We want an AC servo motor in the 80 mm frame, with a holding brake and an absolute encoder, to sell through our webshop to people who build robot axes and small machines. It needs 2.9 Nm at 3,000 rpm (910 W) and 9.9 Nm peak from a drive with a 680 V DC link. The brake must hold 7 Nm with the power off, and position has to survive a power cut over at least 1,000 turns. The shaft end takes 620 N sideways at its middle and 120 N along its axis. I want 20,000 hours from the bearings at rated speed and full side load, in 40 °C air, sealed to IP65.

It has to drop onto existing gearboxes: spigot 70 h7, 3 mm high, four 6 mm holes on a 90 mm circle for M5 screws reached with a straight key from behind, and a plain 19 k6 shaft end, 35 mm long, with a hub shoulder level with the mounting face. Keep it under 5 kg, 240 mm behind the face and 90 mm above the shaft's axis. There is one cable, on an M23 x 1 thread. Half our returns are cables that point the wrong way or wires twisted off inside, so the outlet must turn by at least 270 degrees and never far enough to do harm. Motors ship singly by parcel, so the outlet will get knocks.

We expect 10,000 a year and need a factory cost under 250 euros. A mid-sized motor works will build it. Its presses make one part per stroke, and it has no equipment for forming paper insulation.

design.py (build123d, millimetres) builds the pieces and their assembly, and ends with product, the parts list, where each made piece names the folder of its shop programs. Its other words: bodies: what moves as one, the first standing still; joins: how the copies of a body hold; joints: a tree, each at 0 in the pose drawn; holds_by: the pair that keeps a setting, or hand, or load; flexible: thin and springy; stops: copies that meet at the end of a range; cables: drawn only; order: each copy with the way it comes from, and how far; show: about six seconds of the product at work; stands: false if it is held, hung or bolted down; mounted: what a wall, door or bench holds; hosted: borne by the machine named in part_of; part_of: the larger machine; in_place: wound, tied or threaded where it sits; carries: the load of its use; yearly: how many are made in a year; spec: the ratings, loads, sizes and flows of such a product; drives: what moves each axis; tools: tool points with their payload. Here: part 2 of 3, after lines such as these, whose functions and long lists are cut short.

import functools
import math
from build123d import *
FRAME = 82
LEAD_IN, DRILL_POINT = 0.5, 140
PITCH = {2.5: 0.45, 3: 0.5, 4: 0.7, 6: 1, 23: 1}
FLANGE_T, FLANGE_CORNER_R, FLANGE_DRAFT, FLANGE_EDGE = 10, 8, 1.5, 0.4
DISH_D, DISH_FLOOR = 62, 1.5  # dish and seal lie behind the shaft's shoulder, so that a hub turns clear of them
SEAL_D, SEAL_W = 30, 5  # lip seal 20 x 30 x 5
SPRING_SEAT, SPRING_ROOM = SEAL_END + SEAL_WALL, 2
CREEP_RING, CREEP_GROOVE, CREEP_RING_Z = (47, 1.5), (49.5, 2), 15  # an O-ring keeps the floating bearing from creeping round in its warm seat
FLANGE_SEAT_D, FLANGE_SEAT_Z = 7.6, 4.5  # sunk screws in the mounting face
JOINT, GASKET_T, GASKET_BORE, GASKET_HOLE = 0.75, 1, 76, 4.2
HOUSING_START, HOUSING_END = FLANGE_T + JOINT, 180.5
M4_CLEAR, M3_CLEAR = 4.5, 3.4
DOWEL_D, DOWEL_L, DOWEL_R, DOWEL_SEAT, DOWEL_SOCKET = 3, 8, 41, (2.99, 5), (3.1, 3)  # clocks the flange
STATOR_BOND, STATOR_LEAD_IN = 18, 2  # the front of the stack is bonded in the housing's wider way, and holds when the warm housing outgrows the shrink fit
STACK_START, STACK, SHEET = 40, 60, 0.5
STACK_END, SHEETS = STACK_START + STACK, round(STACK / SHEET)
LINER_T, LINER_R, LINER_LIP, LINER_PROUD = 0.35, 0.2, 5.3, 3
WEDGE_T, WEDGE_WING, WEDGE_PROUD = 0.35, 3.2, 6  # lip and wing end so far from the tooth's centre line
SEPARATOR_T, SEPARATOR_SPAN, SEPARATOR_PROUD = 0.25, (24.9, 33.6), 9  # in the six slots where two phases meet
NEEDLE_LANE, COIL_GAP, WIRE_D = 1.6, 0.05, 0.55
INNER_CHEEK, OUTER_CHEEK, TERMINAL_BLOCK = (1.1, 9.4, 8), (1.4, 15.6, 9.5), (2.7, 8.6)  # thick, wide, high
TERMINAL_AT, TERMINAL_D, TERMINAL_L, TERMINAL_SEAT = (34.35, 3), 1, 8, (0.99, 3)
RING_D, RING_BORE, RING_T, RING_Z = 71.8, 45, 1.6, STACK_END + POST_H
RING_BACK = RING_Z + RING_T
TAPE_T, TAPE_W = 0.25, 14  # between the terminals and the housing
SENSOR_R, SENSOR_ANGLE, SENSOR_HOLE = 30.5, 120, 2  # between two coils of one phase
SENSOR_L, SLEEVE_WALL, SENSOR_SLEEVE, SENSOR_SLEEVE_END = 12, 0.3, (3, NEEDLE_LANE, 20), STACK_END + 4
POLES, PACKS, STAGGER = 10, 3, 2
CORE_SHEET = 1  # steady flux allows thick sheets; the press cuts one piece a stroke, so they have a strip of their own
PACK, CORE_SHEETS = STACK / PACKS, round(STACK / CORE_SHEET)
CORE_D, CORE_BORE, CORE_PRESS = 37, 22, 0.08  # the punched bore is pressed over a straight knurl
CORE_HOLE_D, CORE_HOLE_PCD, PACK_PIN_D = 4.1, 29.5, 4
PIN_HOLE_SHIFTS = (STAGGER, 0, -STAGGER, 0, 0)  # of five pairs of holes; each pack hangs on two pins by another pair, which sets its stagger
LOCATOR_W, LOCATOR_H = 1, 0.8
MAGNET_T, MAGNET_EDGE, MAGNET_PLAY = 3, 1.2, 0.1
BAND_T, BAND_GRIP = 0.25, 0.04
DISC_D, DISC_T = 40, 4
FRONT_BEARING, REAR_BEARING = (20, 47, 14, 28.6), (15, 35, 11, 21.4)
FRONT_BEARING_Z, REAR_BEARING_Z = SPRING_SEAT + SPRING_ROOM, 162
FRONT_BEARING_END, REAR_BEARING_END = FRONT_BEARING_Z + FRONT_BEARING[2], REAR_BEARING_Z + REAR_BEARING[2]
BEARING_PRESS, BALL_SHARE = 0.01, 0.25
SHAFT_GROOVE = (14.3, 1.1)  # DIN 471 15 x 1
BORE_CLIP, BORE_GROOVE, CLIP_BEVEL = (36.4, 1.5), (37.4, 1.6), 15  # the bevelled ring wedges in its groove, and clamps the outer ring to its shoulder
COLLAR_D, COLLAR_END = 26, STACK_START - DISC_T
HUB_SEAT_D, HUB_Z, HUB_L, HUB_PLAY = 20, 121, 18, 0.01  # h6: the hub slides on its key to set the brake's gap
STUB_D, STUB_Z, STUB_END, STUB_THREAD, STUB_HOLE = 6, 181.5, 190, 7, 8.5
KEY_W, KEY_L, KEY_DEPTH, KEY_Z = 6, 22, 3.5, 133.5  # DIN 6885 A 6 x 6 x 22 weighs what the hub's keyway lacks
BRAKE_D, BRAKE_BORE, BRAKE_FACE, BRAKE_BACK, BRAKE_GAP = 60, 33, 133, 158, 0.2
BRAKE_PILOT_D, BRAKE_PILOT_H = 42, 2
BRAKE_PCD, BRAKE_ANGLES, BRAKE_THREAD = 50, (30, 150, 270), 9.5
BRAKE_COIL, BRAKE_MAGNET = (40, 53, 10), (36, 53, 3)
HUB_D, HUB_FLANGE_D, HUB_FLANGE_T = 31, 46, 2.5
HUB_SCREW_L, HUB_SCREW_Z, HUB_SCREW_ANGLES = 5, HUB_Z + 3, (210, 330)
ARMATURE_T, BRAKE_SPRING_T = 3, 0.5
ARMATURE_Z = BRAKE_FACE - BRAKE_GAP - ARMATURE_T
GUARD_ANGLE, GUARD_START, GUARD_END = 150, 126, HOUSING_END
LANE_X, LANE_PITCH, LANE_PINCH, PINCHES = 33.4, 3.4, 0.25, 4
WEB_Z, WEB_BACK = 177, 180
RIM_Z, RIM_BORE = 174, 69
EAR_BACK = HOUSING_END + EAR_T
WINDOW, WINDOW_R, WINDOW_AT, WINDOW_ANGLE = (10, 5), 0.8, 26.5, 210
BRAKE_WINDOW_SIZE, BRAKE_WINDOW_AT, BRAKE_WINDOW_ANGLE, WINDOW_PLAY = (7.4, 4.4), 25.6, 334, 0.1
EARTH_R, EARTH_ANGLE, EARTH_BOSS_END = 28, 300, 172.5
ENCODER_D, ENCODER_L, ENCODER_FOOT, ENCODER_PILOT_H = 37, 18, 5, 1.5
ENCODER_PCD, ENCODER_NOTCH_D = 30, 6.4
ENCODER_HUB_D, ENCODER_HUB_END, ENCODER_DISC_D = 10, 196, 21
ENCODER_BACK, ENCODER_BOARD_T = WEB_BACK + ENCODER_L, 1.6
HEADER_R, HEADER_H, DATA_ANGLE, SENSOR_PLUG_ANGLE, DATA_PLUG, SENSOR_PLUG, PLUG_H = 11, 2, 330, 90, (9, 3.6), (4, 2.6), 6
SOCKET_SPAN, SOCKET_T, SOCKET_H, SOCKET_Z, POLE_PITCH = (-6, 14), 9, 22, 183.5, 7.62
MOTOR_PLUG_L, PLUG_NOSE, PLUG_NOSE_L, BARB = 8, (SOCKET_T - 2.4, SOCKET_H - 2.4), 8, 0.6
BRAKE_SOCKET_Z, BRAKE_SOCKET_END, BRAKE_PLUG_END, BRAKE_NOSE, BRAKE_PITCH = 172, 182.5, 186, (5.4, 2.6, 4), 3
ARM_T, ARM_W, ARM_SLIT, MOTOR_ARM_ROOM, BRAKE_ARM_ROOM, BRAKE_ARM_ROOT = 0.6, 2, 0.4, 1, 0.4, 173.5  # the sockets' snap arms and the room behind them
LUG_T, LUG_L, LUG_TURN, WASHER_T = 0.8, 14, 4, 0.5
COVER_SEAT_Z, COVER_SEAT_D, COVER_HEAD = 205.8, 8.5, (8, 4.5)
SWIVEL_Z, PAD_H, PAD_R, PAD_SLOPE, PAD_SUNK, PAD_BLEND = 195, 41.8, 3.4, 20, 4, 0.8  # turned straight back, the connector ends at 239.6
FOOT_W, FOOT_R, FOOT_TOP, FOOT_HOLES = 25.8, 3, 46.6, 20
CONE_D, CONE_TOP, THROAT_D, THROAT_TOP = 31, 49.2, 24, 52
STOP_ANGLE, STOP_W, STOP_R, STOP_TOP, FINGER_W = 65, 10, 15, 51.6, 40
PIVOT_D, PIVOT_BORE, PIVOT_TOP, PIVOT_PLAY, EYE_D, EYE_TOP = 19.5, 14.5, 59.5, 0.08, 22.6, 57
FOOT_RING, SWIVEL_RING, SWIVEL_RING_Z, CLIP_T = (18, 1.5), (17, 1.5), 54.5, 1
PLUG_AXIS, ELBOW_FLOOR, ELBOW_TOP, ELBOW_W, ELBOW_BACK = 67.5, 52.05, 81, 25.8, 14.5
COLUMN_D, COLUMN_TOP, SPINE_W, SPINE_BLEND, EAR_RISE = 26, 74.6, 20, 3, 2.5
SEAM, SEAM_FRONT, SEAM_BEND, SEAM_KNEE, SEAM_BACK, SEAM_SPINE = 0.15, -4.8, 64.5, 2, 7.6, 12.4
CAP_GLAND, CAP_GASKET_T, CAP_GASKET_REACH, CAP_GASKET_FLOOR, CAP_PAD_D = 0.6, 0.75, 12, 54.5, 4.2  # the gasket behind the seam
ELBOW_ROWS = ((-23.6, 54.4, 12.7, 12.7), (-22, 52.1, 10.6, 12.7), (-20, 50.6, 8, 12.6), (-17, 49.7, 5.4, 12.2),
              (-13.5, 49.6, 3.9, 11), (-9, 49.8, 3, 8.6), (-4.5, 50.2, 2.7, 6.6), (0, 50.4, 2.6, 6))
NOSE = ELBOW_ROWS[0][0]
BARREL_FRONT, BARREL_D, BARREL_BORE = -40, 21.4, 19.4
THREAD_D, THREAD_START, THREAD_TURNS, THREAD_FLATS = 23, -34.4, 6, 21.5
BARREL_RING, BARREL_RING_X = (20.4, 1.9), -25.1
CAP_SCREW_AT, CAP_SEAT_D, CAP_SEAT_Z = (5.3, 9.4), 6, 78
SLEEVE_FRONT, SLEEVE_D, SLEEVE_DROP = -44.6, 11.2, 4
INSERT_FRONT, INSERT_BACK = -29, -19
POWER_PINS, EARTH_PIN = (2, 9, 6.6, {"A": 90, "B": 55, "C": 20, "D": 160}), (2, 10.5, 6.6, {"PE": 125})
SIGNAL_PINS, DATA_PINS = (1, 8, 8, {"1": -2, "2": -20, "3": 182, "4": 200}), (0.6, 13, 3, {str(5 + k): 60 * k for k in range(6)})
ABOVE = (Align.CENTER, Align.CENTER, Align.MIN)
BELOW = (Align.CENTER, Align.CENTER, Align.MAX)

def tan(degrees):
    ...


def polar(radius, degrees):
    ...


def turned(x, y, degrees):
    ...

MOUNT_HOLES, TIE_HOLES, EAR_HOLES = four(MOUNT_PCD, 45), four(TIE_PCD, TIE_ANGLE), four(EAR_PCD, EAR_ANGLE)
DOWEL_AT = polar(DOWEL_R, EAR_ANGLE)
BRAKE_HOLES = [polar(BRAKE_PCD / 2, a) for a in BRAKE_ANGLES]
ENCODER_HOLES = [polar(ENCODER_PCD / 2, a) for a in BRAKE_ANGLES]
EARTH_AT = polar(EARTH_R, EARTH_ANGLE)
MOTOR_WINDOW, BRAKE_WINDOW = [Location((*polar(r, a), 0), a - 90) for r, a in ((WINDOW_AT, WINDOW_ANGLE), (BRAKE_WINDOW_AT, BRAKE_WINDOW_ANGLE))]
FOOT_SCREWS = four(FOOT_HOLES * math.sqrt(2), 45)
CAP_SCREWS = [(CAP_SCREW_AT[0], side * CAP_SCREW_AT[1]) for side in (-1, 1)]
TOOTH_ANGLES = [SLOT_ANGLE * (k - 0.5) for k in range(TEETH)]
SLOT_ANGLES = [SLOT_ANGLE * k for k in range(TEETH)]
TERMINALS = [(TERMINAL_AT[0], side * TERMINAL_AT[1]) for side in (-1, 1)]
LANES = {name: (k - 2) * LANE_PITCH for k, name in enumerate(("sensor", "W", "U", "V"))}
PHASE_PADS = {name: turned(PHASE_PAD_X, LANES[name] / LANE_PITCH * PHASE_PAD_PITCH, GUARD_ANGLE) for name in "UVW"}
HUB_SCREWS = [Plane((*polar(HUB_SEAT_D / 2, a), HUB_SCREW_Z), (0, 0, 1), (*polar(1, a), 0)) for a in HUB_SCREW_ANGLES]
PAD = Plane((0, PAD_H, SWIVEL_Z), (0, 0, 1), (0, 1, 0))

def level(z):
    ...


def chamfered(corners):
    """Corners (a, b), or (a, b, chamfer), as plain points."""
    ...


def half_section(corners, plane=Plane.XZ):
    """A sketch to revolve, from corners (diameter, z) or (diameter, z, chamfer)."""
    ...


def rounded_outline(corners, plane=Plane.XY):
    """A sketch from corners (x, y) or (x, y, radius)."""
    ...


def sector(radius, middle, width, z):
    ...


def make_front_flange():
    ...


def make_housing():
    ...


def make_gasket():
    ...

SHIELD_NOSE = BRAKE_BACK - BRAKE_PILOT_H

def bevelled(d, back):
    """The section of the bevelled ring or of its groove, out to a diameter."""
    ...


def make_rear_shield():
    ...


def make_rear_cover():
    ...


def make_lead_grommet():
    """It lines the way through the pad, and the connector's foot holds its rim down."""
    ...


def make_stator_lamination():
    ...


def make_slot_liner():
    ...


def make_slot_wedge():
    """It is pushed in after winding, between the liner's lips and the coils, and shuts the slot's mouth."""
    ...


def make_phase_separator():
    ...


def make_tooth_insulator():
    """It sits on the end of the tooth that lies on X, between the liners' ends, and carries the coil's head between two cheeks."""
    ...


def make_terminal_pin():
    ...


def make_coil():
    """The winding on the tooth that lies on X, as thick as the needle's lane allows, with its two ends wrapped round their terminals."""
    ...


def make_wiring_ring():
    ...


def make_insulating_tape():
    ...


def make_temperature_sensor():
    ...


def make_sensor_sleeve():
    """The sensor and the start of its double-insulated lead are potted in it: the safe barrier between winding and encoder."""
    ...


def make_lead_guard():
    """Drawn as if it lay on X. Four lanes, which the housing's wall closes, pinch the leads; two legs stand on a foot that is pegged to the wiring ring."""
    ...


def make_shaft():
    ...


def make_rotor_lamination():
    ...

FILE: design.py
def make_magnet():
    """Crowned, to give a sine-shaped field."""
    seat = CORE_D / 2 + 0.02
    edge = lambda r, side: polar(r, side * (180 / POLES - math.degrees(math.asin((LOCATOR_W / 2 + MAGNET_PLAY) / r))))
    with BuildPart() as magnet:
        with BuildSketch():
            with BuildLine():
                ThreePointArc(edge(seat, -1), (seat, 0), edge(seat, 1))
                ThreePointArc(edge(seat + MAGNET_EDGE, -1), (CORE_D / 2 + MAGNET_T, 0), edge(seat + MAGNET_EDGE, 1))
                for side in (-1, 1):
                    Line(edge(seat, side), edge(seat + MAGNET_EDGE, side))
            make_face()
        extrude(amount=PACK - 2 * MAGNET_PLAY)
    return magnet.part


def ring(outside, bore, length):
    with BuildPart() as part:
        Cylinder(outside / 2, length, align=ABOVE)
        Hole(bore / 2)
    return part.part


def make_retaining_band():
    return ring(CORE_D + 2 * (MAGNET_T + BAND_T), CORE_D + 2 * MAGNET_T - BAND_GRIP, STACK)


def make_balance_disc():
    """Solid stock for balancing to G 2.5: each hole of 3 x 6 that is drilled into its rim takes off 6 g mm."""
    return ring(DISC_D, CORE_BORE, DISC_T)


def make_pack_pin():
    return dowel_pin(PACK_PIN_D, STACK)


def make_key():
    with BuildPart() as key:
        with BuildSketch(Plane((0, 0, 0), (0, 0, 1), (0, 1, 0))):
            SlotOverall(KEY_L, KEY_W)
        extrude(amount=KEY_W)
    return key.part


# ---------------------------------------------------------------- bearings, seals and screws

def ball_track(bore, outside, width, play):
    """The room that the balls sweep."""
    with BuildPart() as track:
        with Locations((0, 0, width / 2)):
            Torus((bore + outside) / 4, BALL_SHARE * (outside - bore) / 2 + play)
    return track.part


def inner_ring(bore, outside, width, land):
    with BuildPart() as part:
        add(ring(land, bore, width))
        add(ball_track(bore, outside, width, 0.02), mode=Mode.SUBTRACT)
    return part.part


def outer_ring(bore, outside, width, land):
    """With its balls and seals."""
    lip, shoulder = land + 0.2, outside - (land - bore)
    with BuildPart() as part:
        revolve(half_section([(lip, 0.3), (shoulder, 0.3), (shoulder, 0), (outside, 0, 0.3), (outside, width, 0.3), (shoulder, width), (shoulder, width - 0.3),
                              (lip, width - 0.3)]), Axis.Z)
        add(ball_track(bore, outside, width, 0))
    return part.part


def make_front_inner_ring():
    return inner_ring(*FRONT_BEARING)


def make_front_outer_ring():
    return outer_ring(*FRONT_BEARING)


def make_rear_inner_ring():
    return inner_ring(*REAR_BEARING)


def make_rear_outer_ring():
    return outer_ring(*REAR_BEARING)


def make_wave_spring():
    """It preloads both bearings: 96 N/mm, 170 N cold and 155 N warm, against 132 N of pull and rotor weight. 3.8 high when free, drawn nearly as fitted."""
    outside, bore, strip, gap, waves = FRONT_BEARING[1] - 0.6, 39, 0.5, 4, 4
    rise, mean = (SPRING_ROOM + 0.3 - strip) / 2, (outside + bore) / 4
    with BuildPart() as spring:
        for k in range(12 * waves + 1):
            angle = gap / 2 + (360 - gap) * k / (12 * waves)
            height = SPRING_ROOM / 2 + rise * math.sin(math.radians(waves * angle))
            with BuildSketch(Plane((*polar(mean, angle), height), (*polar(1, angle), 0), (*polar(1, angle - 90), 0))):
                Rectangle((outside - bore) / 2, strip)
        loft()
    return spring.part


def circlip(outside, bore, thickness, eye_r):
    with BuildPart() as clip:
        with BuildSketch():
            Circle(outside / 2)
            Circle(bore / 2, mode=Mode.SUBTRACT)
            eyes = [polar(eye_r, side * math.degrees(2.8 / eye_r)) for side in (-1, 1)]
            with Locations(*eyes):
                Circle(1.7)
                Circle(0.8, mode=Mode.SUBTRACT)
            Polygon((0, 0), *[polar(outside, side * math.degrees(1.2 / eye_r)) for side in (-1, 1)], align=None, mode=Mode.SUBTRACT)
        extrude(amount=thickness)
    return clip.part


def make_bore_circlip():
    with BuildPart() as clip:
        with Locations(level(REAR_BEARING_Z - BORE_CLIP[1])):
            add(circlip(BORE_CLIP[0], 30.4, BORE_CLIP[1], 15.1))
        revolve(half_section(bevelled(*BORE_CLIP)), Axis.Z, mode=Mode.INTERSECT)
    return clip.part


def make_shaft_circlip():
    return circlip(18.7, SHAFT_GROOVE[0], 1, 9.3)


def make_lip_seal():
    shaft = FRONT_BEARING[0]
    with BuildPart() as seal:
        revolve(half_section([(SEAL_D + 0.2, 0), (SEAL_D + 0.2, SEAL_W, 0.4), (shaft + 2, SEAL_W), (shaft + 1.4, 3), (shaft - 0.3, 1.8), (shaft + 1.2, 0.8),
                              (shaft + 3.6, 0.8), (shaft + 3.8, SEAL_W - 1.2), (SEAL_D - 2.6, SEAL_W - 1.2), (SEAL_D - 2.6, 0)]), Axis.Z)
    return seal.part


def o_ring(bore, cord):
    with BuildPart() as part:
        Torus((bore + cord) / 2, cord / 2)
    return part.part


def make_bearing_o_ring():
    return o_ring(*CREEP_RING)


def make_foot_o_ring():
    return o_ring(*FOOT_RING)


def make_swivel_o_ring():
    return o_ring(*SWIVEL_RING)


def make_barrel_o_ring():
    return o_ring(*BARREL_RING)


def socket_screw(d, length):
    """ISO 4762."""
    head, key = {3: (5.5, 2.5), 4: (7, 3)}[d]
    with BuildPart() as screw:
        revolve(half_section([(0, -length), (d, -length, 0.12 * d), (d, 0), (head, 0), (head, d, 0.1 * d), (0, d)]), Axis.Z)
        with BuildSketch(level(d)):
            RegularPolygon(key / 2, 6, major_radius=False)
        extrude(amount=-0.55 * d, mode=Mode.SUBTRACT)
    return screw.part


def pan_screw(d, length, head, height):
    """A pan head with a hexalobular socket."""
    rim = 0.65 * height
    with BuildPart() as screw:
        with BuildSketch(Plane.XZ):
            with BuildLine():
                Polyline((0.28 * head, height), (0, height), (0, -length), (0.4 * d, -length), (d / 2, 0.1 * d - length), (d / 2, 0), (head / 2, 0), (head / 2, rim))
                RadiusArc((0.28 * head, height), (head / 2, rim), 0.45 * head)
            make_face()
        revolve(axis=Axis.Z)
        with BuildSketch(level(height)):
            Circle(0.48 * d)
            with PolarLocations(0.53 * d, 6):
                Circle(0.18 * d, mode=Mode.SUBTRACT)
        extrude(amount=-0.5 * height, mode=Mode.SUBTRACT)
    return screw.part


def dowel_pin(d, length):
    """ISO 2338."""
    with BuildPart() as dowel:
        revolve(half_section([(0, 0), (d, 0, 0.1 * d), (d, length, 0.1 * d), (0, length)]), Axis.Z)
    return dowel.part


def make_dowel():
    return dowel_pin(DOWEL_D, DOWEL_L)


def make_hub_screw():
    """ISO 4026, M4."""
    with BuildPart() as screw:
        revolve(half_section([(0, -HUB_SCREW_L), (4, -HUB_SCREW_L, LEAD_IN), (4, 0), (0, 0)]), Axis.Z)
        with BuildSketch():
            RegularPolygon(1, 6, major_radius=False)
        extrude(amount=-2, mode=Mode.SUBTRACT)
    return screw.part


def make_flange_screw():
    return socket_screw(4, 16)


def make_brake_screw():
    return socket_screw(4, 30)


def make_shield_screw():
    return socket_screw(3, 10)


def make_encoder_screw():
    return socket_screw(3, 10)


def make_centre_screw():
    return socket_screw(3, 12)


def make_earth_screw():
    return socket_screw(4, 8)


def make_earth_washer():
    """DIN 137, pressed flat."""
    return ring(9, 4.3, WASHER_T)


def make_cover_screw():
    return pan_screw(4, 35, *COVER_HEAD)


def make_foot_screw():
    return pan_screw(3, 10, 5.6, 2.4)


def make_cap_screw():
    return pan_screw(2.5, 10, 5, 2.3)


# ---------------------------------------------------------------- brake, encoder and plugs

def make_brake_body():
    """Inner and outer pole, with the ring magnet and the coil between them."""
    coil_end = BRAKE_FACE + 1 + BRAKE_COIL[2]
    magnet_end = coil_end + BRAKE_MAGNET[2]
    with BuildPart() as body:
        revolve(half_section([(BRAKE_BORE, BRAKE_FACE), (BRAKE_COIL[0], BRAKE_FACE), (BRAKE_COIL[0], coil_end), (BRAKE_MAGNET[0], coil_end), (BRAKE_MAGNET[0], magnet_end),
                              (BRAKE_COIL[1], magnet_end), (BRAKE_COIL[1], BRAKE_FACE), (BRAKE_D, BRAKE_FACE, 0.3), (BRAKE_D, BRAKE_BACK, LEAD_IN),
                              (BRAKE_PILOT_D, BRAKE_BACK, 0.3), (BRAKE_PILOT_D, SHIELD_NOSE - 0.3), (BRAKE_BORE, SHIELD_NOSE - 0.3)]), Axis.Z)
        with Locations(level(BRAKE_BACK)), Locations(*BRAKE_HOLES):
            Hole(2, BRAKE_THREAD)
    return body.part


def make_brake_coil():
    return ring(BRAKE_COIL[1], BRAKE_COIL[0], BRAKE_COIL[2])


def make_brake_magnet():
    return ring(BRAKE_MAGNET[1], BRAKE_MAGNET[0], BRAKE_MAGNET[2])


def make_brake_hub():
    flange_end = ARMATURE_Z - BRAKE_SPRING_T
    with BuildPart() as hub:
        revolve(half_section([(HUB_SEAT_D, HUB_Z, 0.3), (HUB_D, HUB_Z, LEAD_IN), (HUB_D, flange_end - HUB_FLANGE_T), (HUB_FLANGE_D, flange_end - HUB_FLANGE_T),
                              (HUB_FLANGE_D, flange_end), (HUB_D, flange_end), (HUB_D, HUB_Z + HUB_L, LEAD_IN), (HUB_SEAT_D, HUB_Z + HUB_L, 0.3)]), Axis.Z)
        with Locations((0, 0, HUB_Z)):
            Box(KEY_W + 0.02, HUB_SEAT_D / 2 + 2.8, HUB_L, align=(Align.CENTER, Align.MIN, Align.MIN), mode=Mode.SUBTRACT)
        with Locations(*[screw.offset(-1) for screw in HUB_SCREWS]):
            Cylinder(2, HUB_D / 2, align=ABOVE, mode=Mode.SUBTRACT)
    return hub.part


def make_brake_spring():
    """The flat spring that carries the torque and draws the armature back."""
    return ring(HUB_FLANGE_D + 2, BRAKE_BORE + 2, BRAKE_SPRING_T)


def make_brake_armature():
    return ring(BRAKE_D, BRAKE_BORE, ARMATURE_T)


ENCODER_DISC_Z = WEB_BACK + ENCODER_FOOT + 1
DATA_HEADER, SENSOR_HEADER = [Location((*polar(HEADER_R, a), ENCODER_BACK + ENCODER_BOARD_T), a - 90) for a in (DATA_ANGLE, SENSOR_PLUG_ANGLE)]


def make_encoder_case():
    with BuildPart() as case:
        revolve(half_section([(ENCODER_HUB_D + 2, WEB_BACK), (ENCODER_D, WEB_BACK, 0.3), (ENCODER_D, ENCODER_BACK), (ENCODER_HUB_D + 1, ENCODER_BACK),
                              (ENCODER_HUB_D + 1, ENCODER_DISC_Z + 2.3), (ENCODER_DISC_D + 1, ENCODER_DISC_Z + 2.3), (ENCODER_DISC_D + 1, ENCODER_DISC_Z - 1),
                              (ENCODER_HUB_D + 2, ENCODER_DISC_Z - 1)]), Axis.Z)
        with Locations(level(WEB_BACK)), Locations(*ENCODER_HOLES):
            Hole(M3_CLEAR / 2)
        extrude(level(WEB_BACK + ENCODER_FOOT) * encoder_notches(), ENCODER_L, dir=(0, 0, 1), mode=Mode.SUBTRACT)
    return case.part


def encoder_notches():
    with BuildSketch() as sketch:
        with PolarLocations(ENCODER_PCD / 2 + ENCODER_NOTCH_D / 2, len(BRAKE_ANGLES), BRAKE_ANGLES[0]):
            SlotCenterToCenter(ENCODER_NOTCH_D, ENCODER_NOTCH_D)
    return sketch.sketch


def plug_outline(size, grown=0):
    """A plug's section, keyed by one cut corner."""
    x, y = size[0] / 2 + grown, size[1] / 2 + grown
    return rounded_outline(chamfered([(-x, -y), (x, -y, 1 + 0.59 * grown), (x, y), (-x, y)]))


def make_encoder_board():
    """With its two headers and its chips."""
    with BuildPart() as board:
        with BuildSketch(level(ENCODER_BACK)):
            Circle(ENCODER_D / 2)
            Circle(3.5, mode=Mode.SUBTRACT)
            add(encoder_notches(), mode=Mode.SUBTRACT)
        extrude(amount=ENCODER_BOARD_T)
        for place, size in ((DATA_HEADER, DATA_PLUG), (SENSOR_HEADER, SENSOR_PLUG)):
            extrude(place * plug_outline(size, 0.8), HEADER_H, dir=(0, 0, 1))
            extrude(place * plug_outline(size, -0.01), HEADER_H, dir=(0, 0, 1), mode=Mode.SUBTRACT)
        with Locations(level(ENCODER_BACK + ENCODER_BOARD_T)):
            for radius, angle, size in ((10.5, 210, 7), (8, 30, 4), (8, 270, 4), (7.5, 150, 3)):
                with Locations(Location((*polar(radius, angle), 0), angle)):
                    Box(size, size, 1, align=ABOVE)
    return board.part


def make_encoder_rotor():
    """Blind hollow shaft with the graduated disc."""
    with BuildPart() as rotor:
        revolve(half_section([(STUB_D, STUB_Z + 0.5, 0.3), (ENCODER_HUB_D, STUB_Z + 0.5), (ENCODER_HUB_D, ENCODER_DISC_Z), (ENCODER_DISC_D, ENCODER_DISC_Z),
                              (ENCODER_DISC_D, ENCODER_DISC_Z + 1.6), (ENCODER_HUB_D, ENCODER_DISC_Z + 1.6), (ENCODER_HUB_D, ENCODER_HUB_END), (M3_CLEAR, ENCODER_HUB_END),
                              (M3_CLEAR, STUB_END), (STUB_D, STUB_END)]), Axis.Z)
    return rotor.part


def make_data_plug():
    with BuildPart() as plug:
        extrude(plug_outline(DATA_PLUG), PLUG_H, dir=(0, 0, 1))
    return plug.part


def make_sensor_plug():
    with BuildPart() as plug:
        extrude(plug_outline(SENSOR_PLUG), PLUG_H, dir=(0, 0, 1))
    return plug.part


SOCKET_MOUTH = Plane((SOCKET_SPAN[0], 0, SOCKET_Z + SOCKET_H / 2), (0, 1, 0), (1, 0, 0))


def barbed_stem(window, start, end, catch, root, room):
    """It fills a window of the shield's web from start to end. Two arms, slit free from their root, carry barbs that catch at a face of the web."""
    size, way = [side - 2 * WINDOW_PLAY for side in window], math.copysign(1, end - start)
    with BuildPart() as stem:
        with BuildSketch(level(start)):
            RectangleRounded(*size, WINDOW_R)
        extrude(amount=end - start)
        with BuildSketch(level(root)):
            Rectangle(size[0], ARM_W + 2 * ARM_SLIT)
            Rectangle(size[0], ARM_W, mode=Mode.SUBTRACT)
            Rectangle(size[0] - 2 * ARM_T, ARM_W)
            Rectangle(size[0] - 2 * (ARM_T + room), size[1], mode=Mode.SUBTRACT)
        extrude(amount=end - root, mode=Mode.SUBTRACT)
        with BuildSketch(Plane.XZ):
            Polygon((size[0] / 2, end), (size[0] / 2 + BARB, catch + way * WINDOW_PLAY), (size[0] / 2, catch + way * WINDOW_PLAY), align=None)
            mirror(about=Plane.YZ)
        extrude(amount=ARM_W / 2, both=True)
    return stem.part


def make_motor_socket():
    """Three poles in a row, on the stator's leads; it lies on its edge behind the shield, with its foot snapped into the web."""
    with BuildPart() as socket:
        with BuildSketch(SOCKET_MOUTH):
            RectangleRounded(SOCKET_T, SOCKET_H, WINDOW_R)
        extrude(amount=SOCKET_SPAN[1] - SOCKET_SPAN[0])
        extrude(SOCKET_MOUTH * plug_outline(PLUG_NOSE, -0.01), PLUG_NOSE_L + 0.5, dir=(1, 0, 0), mode=Mode.SUBTRACT)
        with Locations(level(WEB_BACK)):
            Box(-2 * SOCKET_SPAN[0], SOCKET_T - 2 * WINDOW_R, SOCKET_Z - WEB_BACK, align=ABOVE)
            Box(-2 * SOCKET_SPAN[0], ARM_W + 2 * ARM_SLIT, SOCKET_Z - WEB_BACK, align=ABOVE, mode=Mode.SUBTRACT)
        add(barbed_stem(WINDOW, SOCKET_Z, RIM_Z, WEB_Z, SOCKET_Z, MOTOR_ARM_ROOM))
    return socket.part


def make_motor_plug():
    with BuildPart() as plug:
        with BuildSketch(SOCKET_MOUTH):
            RectangleRounded(SOCKET_T, SOCKET_H, WINDOW_R)
        extrude(amount=-MOTOR_PLUG_L)
        extrude(SOCKET_MOUTH * plug_outline(PLUG_NOSE), PLUG_NOSE_L, dir=(1, 0, 0))
    return plug.part


def make_brake_socket():
    """Two poles; it is snapped into the web from the brake's side, by arms in its long walls."""
    with BuildPart() as socket:
        add(barbed_stem(BRAKE_WINDOW_SIZE[::-1], BRAKE_SOCKET_Z, BRAKE_SOCKET_END, WEB_BACK, BRAKE_ARM_ROOT, BRAKE_ARM_ROOM), rotation=(0, 0, 90))
        with Locations(level(WEB_Z)):
            Box(BRAKE_WINDOW_SIZE[0] + 2, 2, 1, align=BELOW)
        extrude(level(BRAKE_SOCKET_END) * plug_outline(BRAKE_NOSE, -0.01), BRAKE_NOSE[2] + 0.5, dir=(0, 0, -1), mode=Mode.SUBTRACT)
    return socket.part


def make_brake_plug():
    with BuildPart() as plug:
        with BuildSketch(level(BRAKE_SOCKET_END)):
            RectangleRounded(*[side - 2 * WINDOW_PLAY for side in BRAKE_WINDOW_SIZE], WINDOW_R)
        extrude(amount=BRAKE_PLUG_END - BRAKE_SOCKET_END)
        extrude(level(BRAKE_SOCKET_END) * plug_outline(BRAKE_NOSE), BRAKE_NOSE[2], dir=(0, 0, -1))
    return plug.part


def make_earth_lug():
    with BuildPart() as lug:
        with BuildSketch():
            Circle(4)
            Rectangle(3, LUG_L, align=(Align.CENTER, Align.MIN))
            Circle(2.15, mode=Mode.SUBTRACT)
        extrude(amount=LUG_T)
        with BuildSketch(Plane.XZ.offset(-LUG_L)), Locations((0, 1.8)):
            Circle(1.7)
            Circle(1, mode=Mode.SUBTRACT)
        extrude(amount=6)
    return lug.part


# ---------------------------------------------------------------- connector

CLIP_GROOVE_D = PIVOT_D - 1.6
BARREL = Plane((0, 0, PLUG_AXIS), (0, 1, 0), (1, 0, 0))
BARREL_SECTION = Plane((0, 0, PLUG_AXIS), (0, 1, 0), (0, 0, -1))
BARREL_AXIS = Axis((0, 0, PLUG_AXIS), (1, 0, 0))


def make_connector_foot():
    pivot, ring_root = PIVOT_D - PIVOT_PLAY, PIVOT_D - 1.6 * SWIVEL_RING[1]
    with BuildPart() as foot:
        with BuildSketch(level(FOOT_TOP)):
            RectangleRounded(FOOT_W, FOOT_W, FOOT_R)
        extrude(amount=CONE_TOP - FOOT_TOP, taper=18)
        revolve(half_section([(0, FOOT_TOP), (CONE_D + 2, FOOT_TOP), (CONE_D, FOOT_TOP + 0.8), (THROAT_D + 0.4, CONE_TOP), (0, CONE_TOP)]), Axis.Z, mode=Mode.INTERSECT)
        with BuildSketch(level(PAD_H)):
            RectangleRounded(FOOT_W, FOOT_W, FOOT_R)
        extrude(amount=FOOT_TOP - PAD_H)
        revolve(half_section([(0, CONE_TOP), (THROAT_D, CONE_TOP), (THROAT_D, THROAT_TOP), (pivot, THROAT_TOP), (pivot, SWIVEL_RING_Z - 1), (ring_root, SWIVEL_RING_Z - 1),
                              (ring_root, SWIVEL_RING_Z + 1), (pivot, SWIVEL_RING_Z + 1), (pivot, EYE_TOP + 0.05), (CLIP_GROOVE_D, EYE_TOP + 0.05),
                              (CLIP_GROOVE_D, EYE_TOP + CLIP_T + 0.1), (pivot, EYE_TOP + CLIP_T + 0.1), (pivot, PIVOT_TOP, LEAD_IN), (0, PIVOT_TOP)]), Axis.Z)
        with Locations(level(FOOT_TOP)), Locations(*FOOT_SCREWS):
            Cylinder(3, THROAT_TOP - FOOT_TOP, align=ABOVE, mode=Mode.SUBTRACT)
            Hole(1.6, FOOT_TOP - PAD_H)
        # The stop lug
        extrude(sector(STOP_R, 180 + STOP_ANGLE, STOP_W, FOOT_TOP - 0.4), STOP_TOP - FOOT_TOP + 0.4, dir=(0, 0, 1))
        groove = FOOT_RING[0] - 0.4, FOOT_RING[0] + 3.8, PAD_H + 0.8 * FOOT_RING[1]
        revolve(half_section([(groove[0], PAD_H), (groove[1], PAD_H), (groove[1], groove[2]), (groove[0], groove[2])]), Axis.Z, mode=Mode.SUBTRACT)
        with Locations(level(PIVOT_TOP)):
            Hole(PIVOT_BORE / 2)
    return foot.part


def make_swivel_clip():
    with BuildPart() as clip:
        with BuildSketch():
            Circle(EYE_D / 2 - 0.3)
            Circle(CLIP_GROOVE_D / 2, mode=Mode.SUBTRACT)
            Polygon((0, 0), polar(2 * EYE_D, -62), polar(2 * EYE_D, 62), align=None, mode=Mode.SUBTRACT)
        extrude(amount=CLIP_T)
    return clip.part


def elbow_section(x, floor, upper_r, lower_r):
    half, top = ELBOW_W / 2, ELBOW_TOP + 0.018 * x
    return rounded_outline([(-half, floor, lower_r), (half, floor, lower_r), (half, top, upper_r), (-half, top, upper_r)], Plane.YZ.offset(x))

@functools.cache
def elbow_skin():
    """Elbow and cap as one: round at the barrel, square over the swivel, with a narrow spine behind."""
    half, spine = ELBOW_W / 2 + 1, SPINE_W / 2
    with BuildPart() as skin:
        loft([elbow_section(*row) for row in ELBOW_ROWS])
        extrude(elbow_section(*ELBOW_ROWS[-1]), ELBOW_BACK, dir=(1, 0, 0))
        # Seen from above, the cap's ears run round into the spine
        for side in (-1, 1):
            with BuildSketch(level(ELBOW_FLOOR - 5)):
                with BuildLine():
                    ears = ThreePointArc((3, side * (half - 0.9)), (8.5, side * (spine + 2.1)), (12.2, side * spine))
                    Line(ears @ 1, (ELBOW_BACK - 1.5, side * spine))
                    corner = RadiusArc((ELBOW_BACK - 1.5, side * spine), (ELBOW_BACK, side * (spine - 2.5)), side * 3)
                    Polyline(corner @ 1, (ELBOW_BACK + 1, side * (spine - 2.5)), (ELBOW_BACK + 1, side * half), (3, side * half), ears @ 0)
                make_face()
            extrude(amount=ELBOW_TOP, dir=(0, 0, 1), mode=Mode.SUBTRACT)
        # Under the ears, which thin out to the rear, the column blends into the spine
        with BuildPart(mode=Mode.SUBTRACT):
            with BuildSketch(level(ELBOW_TOP)) as flanks:
                Rectangle(ELBOW_BACK, 2 * half, align=(Align.MIN, Align.CENTER))
                Circle(COLUMN_D / 2, mode=Mode.SUBTRACT)
                Rectangle(2 * ELBOW_BACK, SPINE_W + 0.2, mode=Mode.SUBTRACT)
                fillet([v for v in flanks.vertices() if 1 < v.X < ELBOW_BACK - 1], SPINE_BLEND)
            extrude(amount=-ELBOW_TOP)
            under = COLUMN_TOP + 0.4
            extrude(rounded_outline([(0, PAD_H), (ELBOW_BACK, PAD_H), (ELBOW_BACK, under + 2 * EAR_RISE), (SEAM_SPINE - EAR_RISE, under, 2 * EAR_RISE), (0, under)], Plane.XZ),
                    half, both=True, mode=Mode.INTERSECT)
        # Seen from the side, the spine is rounded above and below
        extrude(rounded_outline([(NOSE - 1, PAD_H), (0, PAD_H), (0, ELBOW_FLOOR - 0.6), (ELBOW_BACK - 0.05, ELBOW_FLOOR - 0.6, 6), (ELBOW_BACK - 0.05, ELBOW_TOP + 0.1, 2),
                                 (NOSE - 1, ELBOW_TOP + 0.1)], Plane.XZ), half, both=True, mode=Mode.INTERSECT)
        # The belly hangs clear of the stop lug, but for the finger that meets it
        with BuildSketch(level(ELBOW_FLOOR)):
            Circle(STOP_R + 0.4)
            with Locations((-10, 0)):
                Rectangle(2 * COLUMN_D, 2 * COLUMN_D, align=(Align.MIN, Align.CENTER))
        extrude(amount=-5, mode=Mode.SUBTRACT)
        with BuildSketch(level(ELBOW_FLOOR + 1)):
            add(sector(STOP_R + 1, 180, FINGER_W, 0))
            Circle(THROAT_D / 2 + 0.3, mode=Mode.SUBTRACT)
        extrude(amount=CONE_TOP + 1.2 - ELBOW_FLOOR - 1)
    return skin.part


def elbow_share(grown):
    """What belongs to the elbow and not to its cap: the eye on the pivot, the flanks under the curved seam, and the spine's back."""
    front, back, floor, flank = SEAM_FRONT - grown, SEAM_BACK + grown, ELBOW_FLOOR - 1, SPINE_W / 2 - 1.5 + grown
    with BuildPart() as share:
        with BuildSketch(Plane.XZ):
            with BuildLine():
                Polyline((SEAM_KNEE, COLUMN_TOP - 0.6 + grown), (back, COLUMN_TOP + grown), (back, floor), (front - 0.8, floor), (front, floor + 4), (front, SEAM_BEND))
                TangentArc((front, SEAM_BEND), (SEAM_KNEE, COLUMN_TOP - 0.6 + grown), tangent=(0, 1))
            make_face()
        extrude(amount=ELBOW_W, both=True)
        extrude(rounded_outline([(9, floor), (SEAM_SPINE - grown, floor + 2, 4), (SEAM_SPINE - grown, ELBOW_TOP - 2.4 + grown), (ELBOW_BACK + 1, ELBOW_TOP - 2.4 + grown), (ELBOW_BACK + 1, floor)],
                                Plane.XZ), ELBOW_W, both=True)
        with Locations((5, 0, floor)):
            Box(ELBOW_BACK - 5, 2 * flank, COLUMN_TOP - 1 + grown - floor, align=(Align.MIN, Align.CENTER, Align.MIN))
        with Locations(level(ELBOW_FLOOR)):
            Cylinder(EYE_D / 2 + grown, EYE_TOP - ELBOW_FLOOR + grown, align=ABOVE)
    return share.part


@functools.cache
def elbow_room():
    with BuildPart() as room:
        revolve(half_section([(0, ELBOW_FLOOR - 1), (PIVOT_D, ELBOW_FLOOR - 1), (PIVOT_D, EYE_TOP), (EYE_D - 0.3, EYE_TOP), (EYE_D - 0.3, PIVOT_TOP + 0.5), (PIVOT_BORE, PIVOT_TOP + 0.5),
                              (PIVOT_BORE, CAP_SEAT_Z - 1), (PIVOT_BORE - 2, CAP_SEAT_Z + 0.5), (0, CAP_SEAT_Z + 0.5)]), Axis.Z)
        revolve(half_section([(0, BARREL_FRONT - 1), (BARREL_BORE, BARREL_FRONT - 1), (BARREL_BORE, INSERT_BACK), (BARREL_BORE - 1.2, INSERT_BACK), (BARREL_BORE - 1.2, -2), (0, -2)],
                             BARREL_SECTION), BARREL_AXIS)
        with Locations((0, 0, EYE_TOP)):
            Box(EYE_D / 2 + 1, EYE_D - 0.3, PIVOT_TOP + 0.5 - EYE_TOP, align=(Align.MAX, Align.CENTER, Align.MIN))
    return room.part


def make_connector_elbow():
    with BuildPart() as elbow:
        add(elbow_skin())
        add(elbow_share(0), mode=Mode.INTERSECT)
        add(elbow_room(), mode=Mode.SUBTRACT)
        with Locations(level(COLUMN_TOP + 1)), Locations(*CAP_SCREWS):
            Hole(1.25, 9)
    return elbow.part


def gasket_band(grown=0):
    """Where the cap's gasket lies on the elbow: round the eye, up both flanks and over the top, inside the two screws."""
    reach, back = CAP_GASKET_REACH + grown, SEAM_BACK - 1 + grown
    with BuildPart() as band:
        with BuildSketch(level(CAP_GASKET_FLOOR - grown)):
            Circle(reach - 1)
            Rectangle(reach + 2, 2 * reach, align=(Align.MAX, Align.CENTER))
            with Locations((back, 0)):
                Rectangle(reach, 2 * reach, align=(Align.MIN, Align.CENTER), mode=Mode.SUBTRACT)
        extrude(amount=CAP_SEAT_Z - CAP_GASKET_FLOOR)
        with Locations((0, 0, COLUMN_TOP - 2)):
            Box(reach - 2, PIVOT_BORE + 2 * grown, CAP_SEAT_Z - COLUMN_TOP, align=(Align.MIN, Align.CENTER, Align.MIN))
        with Locations(level(CAP_SEAT_Z)), Locations(*CAP_SCREWS):
            Hole(CAP_PAD_D / 2 + 0.1 - grown, CAP_SEAT_Z - COLUMN_TOP + 3)
    return band.part


def make_cap_gasket():
    """Moulded to the elbow's edge; the cap squeezes it by a fifth."""
    with BuildPart() as gasket:
        add(elbow_share(CAP_GASKET_T))
        add(gasket_band(), mode=Mode.INTERSECT)
        add(elbow_share(0), mode=Mode.SUBTRACT)
        add(elbow_room(), mode=Mode.SUBTRACT)
    return gasket.part


def make_connector_cap():
    """The cap carries the barrel: M23 x 1, with two flats for a quick-lock nut."""
    crests = [point for k in range(THREAD_TURNS) for point in ((THREAD_D - 1.2, THREAD_START + k), (THREAD_D, THREAD_START + k + 0.42), (THREAD_D, THREAD_START + k + 0.58))]
    thread_end, root = THREAD_START + THREAD_TURNS, BARREL_RING[0]
    with BuildPart() as cap:
        add(elbow_skin())
        add(elbow_share(SEAM), mode=Mode.SUBTRACT)
        add(elbow_share(CAP_GLAND) & gasket_band(0.1), mode=Mode.SUBTRACT)
        # Under its screws the cap seats on the elbow
        with BuildPart():
            with Locations(level(COLUMN_TOP - 1)), Locations(*CAP_SCREWS):
                Cylinder(CAP_PAD_D / 2, 2, align=ABOVE)
            add(elbow_share(0), mode=Mode.SUBTRACT)
        revolve(half_section([(0, BARREL_FRONT), (BARREL_D, BARREL_FRONT, 0.4), (BARREL_D, THREAD_START - 0.3), *crests, (THREAD_D - 1.2, thread_end), (THREAD_D - 1.2, BARREL_RING_X - 2),
                              (THREAD_D - 0.3, BARREL_RING_X - 1.7), (THREAD_D - 0.3, BARREL_RING_X - 1), (root, BARREL_RING_X - 1), (root, BARREL_RING_X + 1),
                              (THREAD_D, BARREL_RING_X + 1), (THREAD_D, NOSE), (0, NOSE)], BARREL_SECTION), BARREL_AXIS)
        with Locations(*[(THREAD_START - 0.5, side * (THREAD_FLATS / 2 + 1), PLUG_AXIS) for side in (-1, 1)]):
            Box(THREAD_TURNS + 2, 2, THREAD_D, align=(Align.MIN, Align.CENTER, Align.CENTER), mode=Mode.SUBTRACT)
        # Raised pointer and round field on top
        with BuildSketch(level(ELBOW_TOP - 1.5)):
            Polygon((NOSE + 1.4, 0), (NOSE + 11, -3), (NOSE + 11, 3), align=None)
            with Locations((-4, 0)):
                Circle(8)
        extrude(amount=1.9)
        add(elbow_room(), mode=Mode.SUBTRACT)
        with Locations(level(CAP_SEAT_Z)), Locations(*CAP_SCREWS):
            Hole(1.4, CAP_SEAT_Z - COLUMN_TOP + 1)
        with BuildSketch(level(CAP_SEAT_Z)):
            with Locations(*[(x, y + math.copysign(CAP_SEAT_D / 2, y)) for x, y in CAP_SCREWS]):
                SlotCenterToCenter(CAP_SEAT_D, CAP_SEAT_D, rotation=90)
        extrude(amount=ELBOW_TOP - CAP_SEAT_Z + 1, mode=Mode.SUBTRACT)
        with Locations((ELBOW_BACK - 3.4, 0, ELBOW_TOP)):
            Hole(1.1, 0.3)
    return cap.part


def pin_places(pins):
    drop = SLEEVE_DROP if pins is DATA_PINS else 0
    return [(y, z - drop) for y, z in (polar(pins[2], a) for a in pins[3].values())]


CONTACT_AT = {name: place for pins in (POWER_PINS, EARTH_PIN, SIGNAL_PINS) for name, place in zip(pins[3], pin_places(pins))}


def make_contact_insert():
    with BuildPart() as insert:
        with BuildSketch(level(INSERT_FRONT)):
            Circle(BARREL_BORE / 2)
            for pins in (POWER_PINS, EARTH_PIN, SIGNAL_PINS, DATA_PINS):
                with Locations(*pin_places(pins)):
                    Circle(pins[0] / 2, mode=Mode.SUBTRACT)
        extrude(amount=INSERT_BACK - INSERT_FRONT)
    return insert.part


def make_screen_sleeve():
    """The screen round the six encoder contacts, flattened on top."""
    with BuildPart() as sleeve:
        with BuildSketch(level(SLEEVE_FRONT)) as section:
            with Locations((0, -SLEEVE_DROP)):
                Circle(SLEEVE_D / 2 + 0.2)
                with Locations((0, SLEEVE_D / 2 - 0.2)):
                    Rectangle(SLEEVE_D, 2, align=(Align.CENTER, Align.MIN), mode=Mode.SUBTRACT)
            fillet(section.vertices().group_by(Axis.Y)[-1], 2)
            offset(amount=-0.2)
            with Locations((0, -SLEEVE_DROP)):
                Circle(SLEEVE_D / 2 - 1, mode=Mode.SUBTRACT)
        extrude(amount=INSERT_FRONT - SLEEVE_FRONT)
    return sleeve.part


def contact(d, length, *_):
    with BuildPart() as pin:
        revolve(half_section([(0, INSERT_FRONT - length), (d, INSERT_FRONT - length, d / 3), (d, INSERT_BACK), (0, INSERT_BACK)]), Axis.Z)
    return pin.part


def make_power_pin():
    return contact(*POWER_PINS)


def make_earth_pin():
    return contact(*EARTH_PIN)


def make_signal_pin():
    return contact(*SIGNAL_PINS)


def make_data_pin():
    return contact(*DATA_PINS)


# ---------------------------------------------------------------- assembly

AXIS_HEIGHT = FRAME / 2
MOTOR = Plane((0, 0, AXIS_HEIGHT), (0, 1, 0), (1, 0, 0)).location
SWIVEL = Location((SWIVEL_Z, 0, AXIS_HEIGHT))
PLUG = SWIVEL * BARREL.location
FLIP = Rot(180, 0, 0)


def on_axis(z=0, turn=0, at=(0, 0)):
    return MOTOR * Location((*at, z), turn)


def pack_turn(pack):
    """It brings that pack's pair of holes onto the pins."""
    return -pack * 360 / POLES - PIN_HOLE_SHIFTS[pack]


if __name__ == "__main__":
    gasket, stator_lamination, rotor_lamination = make_gasket(), make_stator_lamination(), make_rotor_lamination()
    liner, insulator, coil, magnet, disc = make_slot_liner(), make_tooth_insulator(), make_coil(), make_magnet(), make_balance_disc()
    flange_screw, cover_screw, shield_screw, brake_screw = make_flange_screw(), make_cover_screw(), make_shield_screw(), make_brake_screw()
    encoder_screw, foot_screw, cap_screw = make_encoder_screw(), make_foot_screw(), make_cap_screw()
    wedge, separator, terminal, pack_pin, hub_screw = make_slot_wedge(), make_phase_separator(), make_terminal_pin(), make_pack_pin(), make_hub_screw()
    sensor_place = on_axis(SENSOR_SLEEVE_END - SENSOR_SLEEVE[2], SENSOR_ANGLE, polar(SENSOR_R, SENSOR_ANGLE))
    power_pin, signal_pin, data_pin = make_power_pin(), make_signal_pin(), make_data_pin()
    assembly = Compound(children=[
        MOTOR * make_housing(),  # Housing-1
        MOTOR * make_front_flange(),  # Front flange-1
        MOTOR * make_rear_shield(),  # Rear shield-1
        MOTOR * make_rear_cover(),  # Rear cover-1
        *[on_axis(z + (JOINT - GASKET_T) / 2) * gasket for z in (FLANGE_T, HOUSING_END)],  # Gasket
        on_axis(HOUSING_START + DOWEL_SEAT[1] - DOWEL_L, at=DOWEL_AT) * make_dowel(),  # Dowel-1
        MOTOR * PAD.location * make_lead_grommet(),  # Lead grommet-1
        *[on_axis(FLANGE_SEAT_Z, at=p) * FLIP * flange_screw for p in TIE_HOLES],  # Flange screw
        *[on_axis(COVER_SEAT_Z, at=p) * cover_screw for p in TIE_HOLES],  # Cover screw
        *[on_axis(EAR_BACK, at=p) * shield_screw for p in EAR_HOLES],  # Shield screw
        *[on_axis(STACK_START + k * SHEET) * stator_lamination for k in range(SHEETS)],  # Stator lamination
        *[on_axis(STACK_START - LINER_PROUD, a) * liner for a in SLOT_ANGLES],  # Slot liner
        *[on_axis(STACK_START, a) * FLIP * insulator for a in TOOTH_ANGLES],  # Tooth insulator
        *[on_axis(STACK_END, a) * insulator for a in TOOTH_ANGLES],  # Tooth insulator
        *[on_axis(STACK_START, a) * coil for a in TOOTH_ANGLES],  # Coil
        *[on_axis(STACK_END + OUTER_CHEEK[2] - TERMINAL_SEAT[1], a) * Pos(*p) * terminal for a in TOOTH_ANGLES for p in TERMINALS],  # Terminal pin
        *[on_axis(STACK_START - WEDGE_PROUD, a) * wedge for a in SLOT_ANGLES],  # Slot wedge
        *[on_axis(STACK_START + STACK / 2, a) * Location((sum(SEPARATOR_SPAN) / 2, NEEDLE_LANE / 2, 0), (90, 0, 0)) * separator for a in SLOT_ANGLES[1::2]],  # Phase separator
        on_axis(RING_Z) * make_wiring_ring(),  # Wiring ring-1
        on_axis(RING_BACK + 4 - TAPE_W) * make_insulating_tape(),  # Insulating tape-1
        sensor_place * make_temperature_sensor(),  # Temperature sensor-1
        sensor_place * make_sensor_sleeve(),  # Sensor sleeve-1
        on_axis(turn=GUARD_ANGLE) * make_lead_guard(),  # Lead guard-1
        MOTOR * make_shaft(),  # Shaft-1
        *[on_axis(STACK_START + k * CORE_SHEET, pack_turn(k * PACKS // CORE_SHEETS)) * rotor_lamination for k in range(CORE_SHEETS)],  # Rotor lamination
        *[on_axis(STACK_START + p * PACK + MAGNET_PLAY, pack_turn(p) + k * 360 / POLES) * magnet for p in range(PACKS) for k in range(POLES)],  # Magnet
        *[on_axis(z) * disc for z in (COLLAR_END, STACK_END)],  # Balance disc
        on_axis(STACK_START) * make_retaining_band(),  # Retaining band-1
        *[on_axis(STACK_START, at=polar(CORE_HOLE_PCD / 2, a)) * pack_pin for a in (0, 180)],  # Pack pin
        on_axis(KEY_Z, at=(0, HUB_SEAT_D / 2 - KEY_DEPTH)) * make_key(),  # Key-1
        on_axis(FRONT_BEARING_Z) * make_front_inner_ring(),  # Front inner ring-1
        on_axis(FRONT_BEARING_Z) * make_front_outer_ring(),  # Front outer ring-1
        on_axis(REAR_BEARING_Z) * make_rear_inner_ring(),  # Rear inner ring-1
        on_axis(REAR_BEARING_Z) * make_rear_outer_ring(),  # Rear outer ring-1
        on_axis(FRONT_BEARING_Z - SPRING_ROOM) * make_wave_spring(),  # Wave spring-1
        on_axis(CREEP_RING_Z) * make_bearing_o_ring(),  # Bearing O-ring-1
        on_axis(turn=90) * make_bore_circlip(),  # Bore circlip-1
        on_axis(REAR_BEARING_END, 90) * make_shaft_circlip(),  # Shaft circlip-1
        on_axis(DISH_FLOOR) * make_lip_seal(),  # Lip seal-1
        MOTOR * make_brake_body(),  # Brake body-1
        on_axis(BRAKE_FACE + 1) * make_brake_coil(),  # Brake coil-1
        on_axis(BRAKE_FACE + 1 + BRAKE_COIL[2]) * make_brake_magnet(),  # Brake magnet-1
        MOTOR * make_brake_hub(),  # Brake hub-1
        on_axis(ARMATURE_Z - BRAKE_SPRING_T) * make_brake_spring(),  # Brake spring-1
        on_axis(ARMATURE_Z) * make_brake_armature(),  # Brake armature-1
        *[MOTOR * screw.location * Pos(Z=HUB_SCREW_L - HUB_PLAY / 2) * hub_screw for screw in HUB_SCREWS],  # Hub screw
        *[on_axis(WEB_BACK, at=p) * brake_screw for p in BRAKE_HOLES],  # Brake screw
        MOTOR * make_encoder_case(),  # Encoder case-1
        MOTOR * make_encoder_board(),  # Encoder board-1
        MOTOR * make_encoder_rotor(),  # Encoder rotor-1
        *[on_axis(WEB_BACK + ENCODER_FOOT, at=p) * encoder_screw for p in ENCODER_HOLES],  # Encoder screw
        on_axis(ENCODER_HUB_END) * make_centre_screw(),  # Centre screw-1
        MOTOR * DATA_HEADER * make_data_plug(),  # Data plug-1
        MOTOR * SENSOR_HEADER * make_sensor_plug(),  # Sensor plug-1
        MOTOR * BRAKE_WINDOW * make_brake_socket(),  # Brake socket-1
        MOTOR * BRAKE_WINDOW * make_brake_plug(),  # Brake plug-1
        MOTOR * MOTOR_WINDOW * make_motor_socket(),  # Motor socket-1
        MOTOR * MOTOR_WINDOW * make_motor_plug(),  # Motor plug-1
        on_axis(WEB_BACK, EARTH_ANGLE + LUG_TURN, EARTH_AT) * make_earth_lug(),  # Earth lug-1
        on_axis(WEB_BACK + LUG_T, at=EARTH_AT) * make_earth_washer(),  # Earth washer-1
        on_axis(WEB_BACK + LUG_T + WASHER_T, at=EARTH_AT) * make_earth_screw(),  # Earth screw-1
        SWIVEL * make_connector_foot(),  # Connector foot-1
        SWIVEL * Pos(Z=PAD_H + 0.4 * FOOT_RING[1]) * make_foot_o_ring(),  # Foot O-ring-1
        *[SWIVEL * Pos(*p, FOOT_TOP) * foot_screw for p in FOOT_SCREWS],  # Foot screw
        SWIVEL * Pos(Z=SWIVEL_RING_Z) * make_swivel_o_ring(),  # Swivel O-ring-1
        SWIVEL * Pos(Z=EYE_TOP + 0.05) * make_swivel_clip(),  # Swivel clip-1
        SWIVEL * make_connector_elbow(),  # Connector elbow-1
        SWIVEL * make_cap_gasket(),  # Cap gasket-1
        SWIVEL * make_connector_cap(),  # Connector cap-1
        *[SWIVEL * Pos(*p, CAP_SEAT_Z) * cap_screw for p in CAP_SCREWS],  # Cap screw
        PLUG * Pos(Z=BARREL_RING_X) * make_barrel_o_ring(),  # Barrel O-ring-1
        PLUG * make_contact_insert(),  # Contact insert-1
        PLUG * make_screen_sleeve(),  # Screen sleeve-1
        *[PLUG * Pos(*p) * power_pin for p in pin_places(POWER_PINS)],  # Power pin
        PLUG * Pos(*CONTACT_AT["PE"]) * make_earth_pin(),  # Earth pin-1
        *[PLUG * Pos(*p) * signal_pin for p in pin_places(SIGNAL_PINS)],  # Signal pin
        *[PLUG * Pos(*p) * data_pin for p in pin_places(DATA_PINS)],  # Data pin
    ])


def copies(name, first, last=None):
    return [f"{name}-{k}" for k in (range(1, first + 1) if last is None else range(first, last + 1))]


def thread(d, start, end, male=False):
    return {"male": male, "d": d, "pitch": PITCH[d], "from": list(start), "to": list(end)}


def put(names, way=(1, 0, 0), travel=40):
    return {"put": names if isinstance(names, list) else [names], "from": list(way), "travel": travel}


def point(place, way):
    """A cable's point from its place behind the mounting face, beside and above the axis. Above the connector's foot it turns with the elbow."""
    return ["elbow" if place.Z > FOOT_TOP else "frame", [round(v, 3) for v in place + Vector(0, 0, AXIS_HEIGHT)], [round(v, 3) for v in way]]


def about(z, radius, angle):
    return Vector(z, *polar(radius, angle))


def bent(d, *corners):
    """A lead of diameter d, straight from corner to corner and bent round each."""
    ways = [(b - a).normalized() for a, b in zip(corners, corners[1:])]
    stations = [(corners[0], ways[0])]
    for corner, before, after in zip(corners[1:], ways, ways[1:]):
        half = before.get_angle(after) / 2
        if half < 5:
            stations.append((corner, (before + after).normalized()))
            continue
        leg = BEND * d * tan(half)
        middle = corner + (after - before).normalized() * leg * tan(half / 2)
        stations += [(corner - before * leg, before), (middle, (before + after).normalized()), (corner + after * leg, after)]
    return [point(*station) for station in [*stations, (corners[-1], ways[-1])]]


def in_guard(x, y, z):
    return Vector(z, *turned(x, y, GUARD_ANGLE))


def at_window(window, x, z):
    """A place so far along one of the shield's windows."""
    return Vector(z, *list((window * Pos(x, 0)).position)[:2])


def pole_z(phase):
    return SOCKET_Z + SOCKET_H / 2 - LANES[phase] / LANE_PITCH * POLE_PITCH


def stator_lead(d, start, lane, turn_z, *rest):
    """From a hole of the wiring ring into its lane of the guard, and along it until it turns behind the shield."""
    return bent(d, *[Vector(z, *start) for z in (RING_BACK, RING_BACK + 3.5)], *[in_guard(LANE_X, LANES[lane], z) for z in (GUARD_START - 2.5, turn_z)], *rest)


def phase_lead(phase):
    return stator_lead(PHASE_LEAD, PHASE_PADS[phase], phase, pole_z(phase), *[at_window(MOTOR_WINDOW, SOCKET_SPAN[1] + x, pole_z(phase)) for x in (4, 0)])


def brake_lead(side):
    """From the brake's back to its socket, between two of the shield's bosses."""
    start, end = [Vector(BRAKE_BACK, *polar(BRAKE_WINDOW_AT, BRAKE_WINDOW_ANGLE + 20 - 4 * side)), at_window(BRAKE_WINDOW, side * BRAKE_PITCH / 2, BRAKE_SOCKET_Z)]
    return bent(BRAKE_LEAD, start, start + Vector(3, 0, 0), end - Vector(3, 0, 0), end)


def to_contact(place, height, contact):
    """Corners from under its place in the foot's bore up through the swivel, where it is free to twist, and forward to its contact."""
    z, top = SWIVEL_Z + place[0], PLUG_AXIS + contact[1]
    return [Vector(z, place[1], height), Vector(z, place[1], top), Vector(SWIVEL_Z + INSERT_BACK + 3, contact[0], top), Vector(SWIVEL_Z + INSERT_BACK, contact[0], top)]


def round_encoder(radius, angles, place, contact):
    """Corners of a lead that runs round the encoder, level with its place in the foot's bore, and up to its contact."""
    return [*[about(SWIVEL_Z + place[0], radius, a) for a in angles], *to_contact(place, min(radius - 2.5, 28), CONTACT_AT[contact])]


def plug_lead(phase, radius, place, contact):
    """From the motor plug more than half way round the encoder: the loop lets the wired cover be held aside while the plugs go in."""
    back, z = SOCKET_SPAN[0] - MOTOR_PLUG_L, pole_z(phase)
    return bent(PHASE_LEAD, *[at_window(MOTOR_WINDOW, back - x, z) for x in (0, 5)], about(z, radius, 272), *round_encoder(radius, range(305, 420, 22), place, contact))


def brake_plug_lead(side, radius, place, contact):
    return bent(BRAKE_LEAD, *[at_window(BRAKE_WINDOW, side * BRAKE_PITCH / 2, z) for z in (BRAKE_PLUG_END, SWIVEL_Z + place[0])], *round_encoder(radius, (5, 28, 50), place, contact))


FRONT, REAR, UP = (-1, 0, 0), (1, 0, 0), (0, 0, 1)
PER_PACK = CORE_SHEETS // PACKS
BONDED_SHEETS, FIRST_SHRUNK_SHEET = round(STATOR_BOND / SHEET), round((STATOR_BOND + STATOR_LEAD_IN) / SHEET) + 1
PAINT, STEEL = "#9b9b9b paint", "steel"
PLATED = "#a6a6a6 paint"  # matt nickel plating
BRAKE = "permanent-magnet holding brake 7 Nm, 24 V 15 W, 60 x 37, bore 20 with keyway"
ENCODER = "inductive absolute encoder 37 mm, 19 bit, 4096 turns, 5 V, RS-485, blind hollow shaft 6"
RECEPTACLE = "angled rotatable hybrid receptacle M23x1, 630 V 30 A, IP67"
CONTACTS = "hybrid contact insert for M23, 15 pins, 630 V 30 A"
BRAKE_FIXED, BRAKE_TURNING = ["Brake body-1", "Brake coil-1", "Brake magnet-1"], ["Brake hub-1", "Brake spring-1", "Brake armature-1"]
INSERT = ["Contact insert-1", "Screen sleeve-1", *copies("Power pin", 4), "Earth pin-1", *copies("Signal pin", 4), *copies("Data pin", 6)]
# Leads with class F insulation: their diameters, and their bends' radius in diameters
PHASE_LEAD, BRAKE_LEAD, DATA_LEAD, SENSOR_LEAD, BEND = 1.9, 1.3, 3.2, 1.4, 3.5
PLUG_EXIT = ENCODER_BACK + ENCODER_BOARD_T + PLUG_H - 2
LUG_END, LUG_AHEAD = [about(WEB_BACK + 1.8, EARTH_R, EARTH_ANGLE) + about(0, length, EARTH_ANGLE + LUG_TURN + 90) for length in (LUG_L, LUG_L + 4)]

product = {
    "name": "AC servo motor, 80 mm frame, with brake and absolute encoder",
    "yearly": 10000,
    "pieces": {
        "Housing": {"folder": "housing", "material": "aluminium 6063-T6", "finish": PAINT},
        "Front flange": {"folder": "front_flange", "material": "aluminium A380", "finish": PAINT},
        "Rear shield": {"folder": "rear_shield", "material": "aluminium A380", "finish": "aluminium"},
        "Rear cover": {"folder": "rear_cover", "material": "aluminium A380", "finish": PAINT},
        "Gasket": {"folder": "gasket", "material": "rubber FKM", "finish": "black rubber"},
        "Shaft": {"folder": "shaft", "material": "steel C45", "finish": STEEL},
        "Stator lamination": {"folder": "stator_lamination", "material": "electrical steel M400-50A", "finish": STEEL},
        "Rotor lamination": {"folder": "rotor_lamination", "material": "steel DC01", "finish": STEEL},
        "Slot liner": {"folder": "slot_liner", "material": "PPSU", "finish": "#efe6cf plastic"},
        "Slot wedge": {"folder": "slot_wedge", "material": "PPSU", "finish": "#b8793a plastic"},
        "Phase separator": {"folder": "phase_separator", "material": "PPSU", "finish": "#efe6cf plastic"},
        "Tooth insulator": {"folder": "tooth_insulator", "material": "PPS-GF40", "finish": "black plastic"},
        "Lead guard": {"folder": "lead_guard", "material": "PPS-GF40", "finish": "black plastic"},
        "Lead grommet": {"folder": "lead_grommet", "material": "PA6-GF30", "finish": "black plastic"},
        "Wiring ring": {"folder": "wiring_ring", "material": "FR4", "finish": "green plastic"},
        "Balance disc": {"folder": "balance_disc", "material": "brass C260", "finish": "brass"},
        # Only wire and tape are bought, on reels: the maker winds them in place, neighbouring coils in opposite senses
        "Coil": {"bought": "enamelled copper winding wire 0.5, grade 2, class 200, 96 turns, 1.34 ohm", "material": "copper", "finish": "copper", "grams": 28},
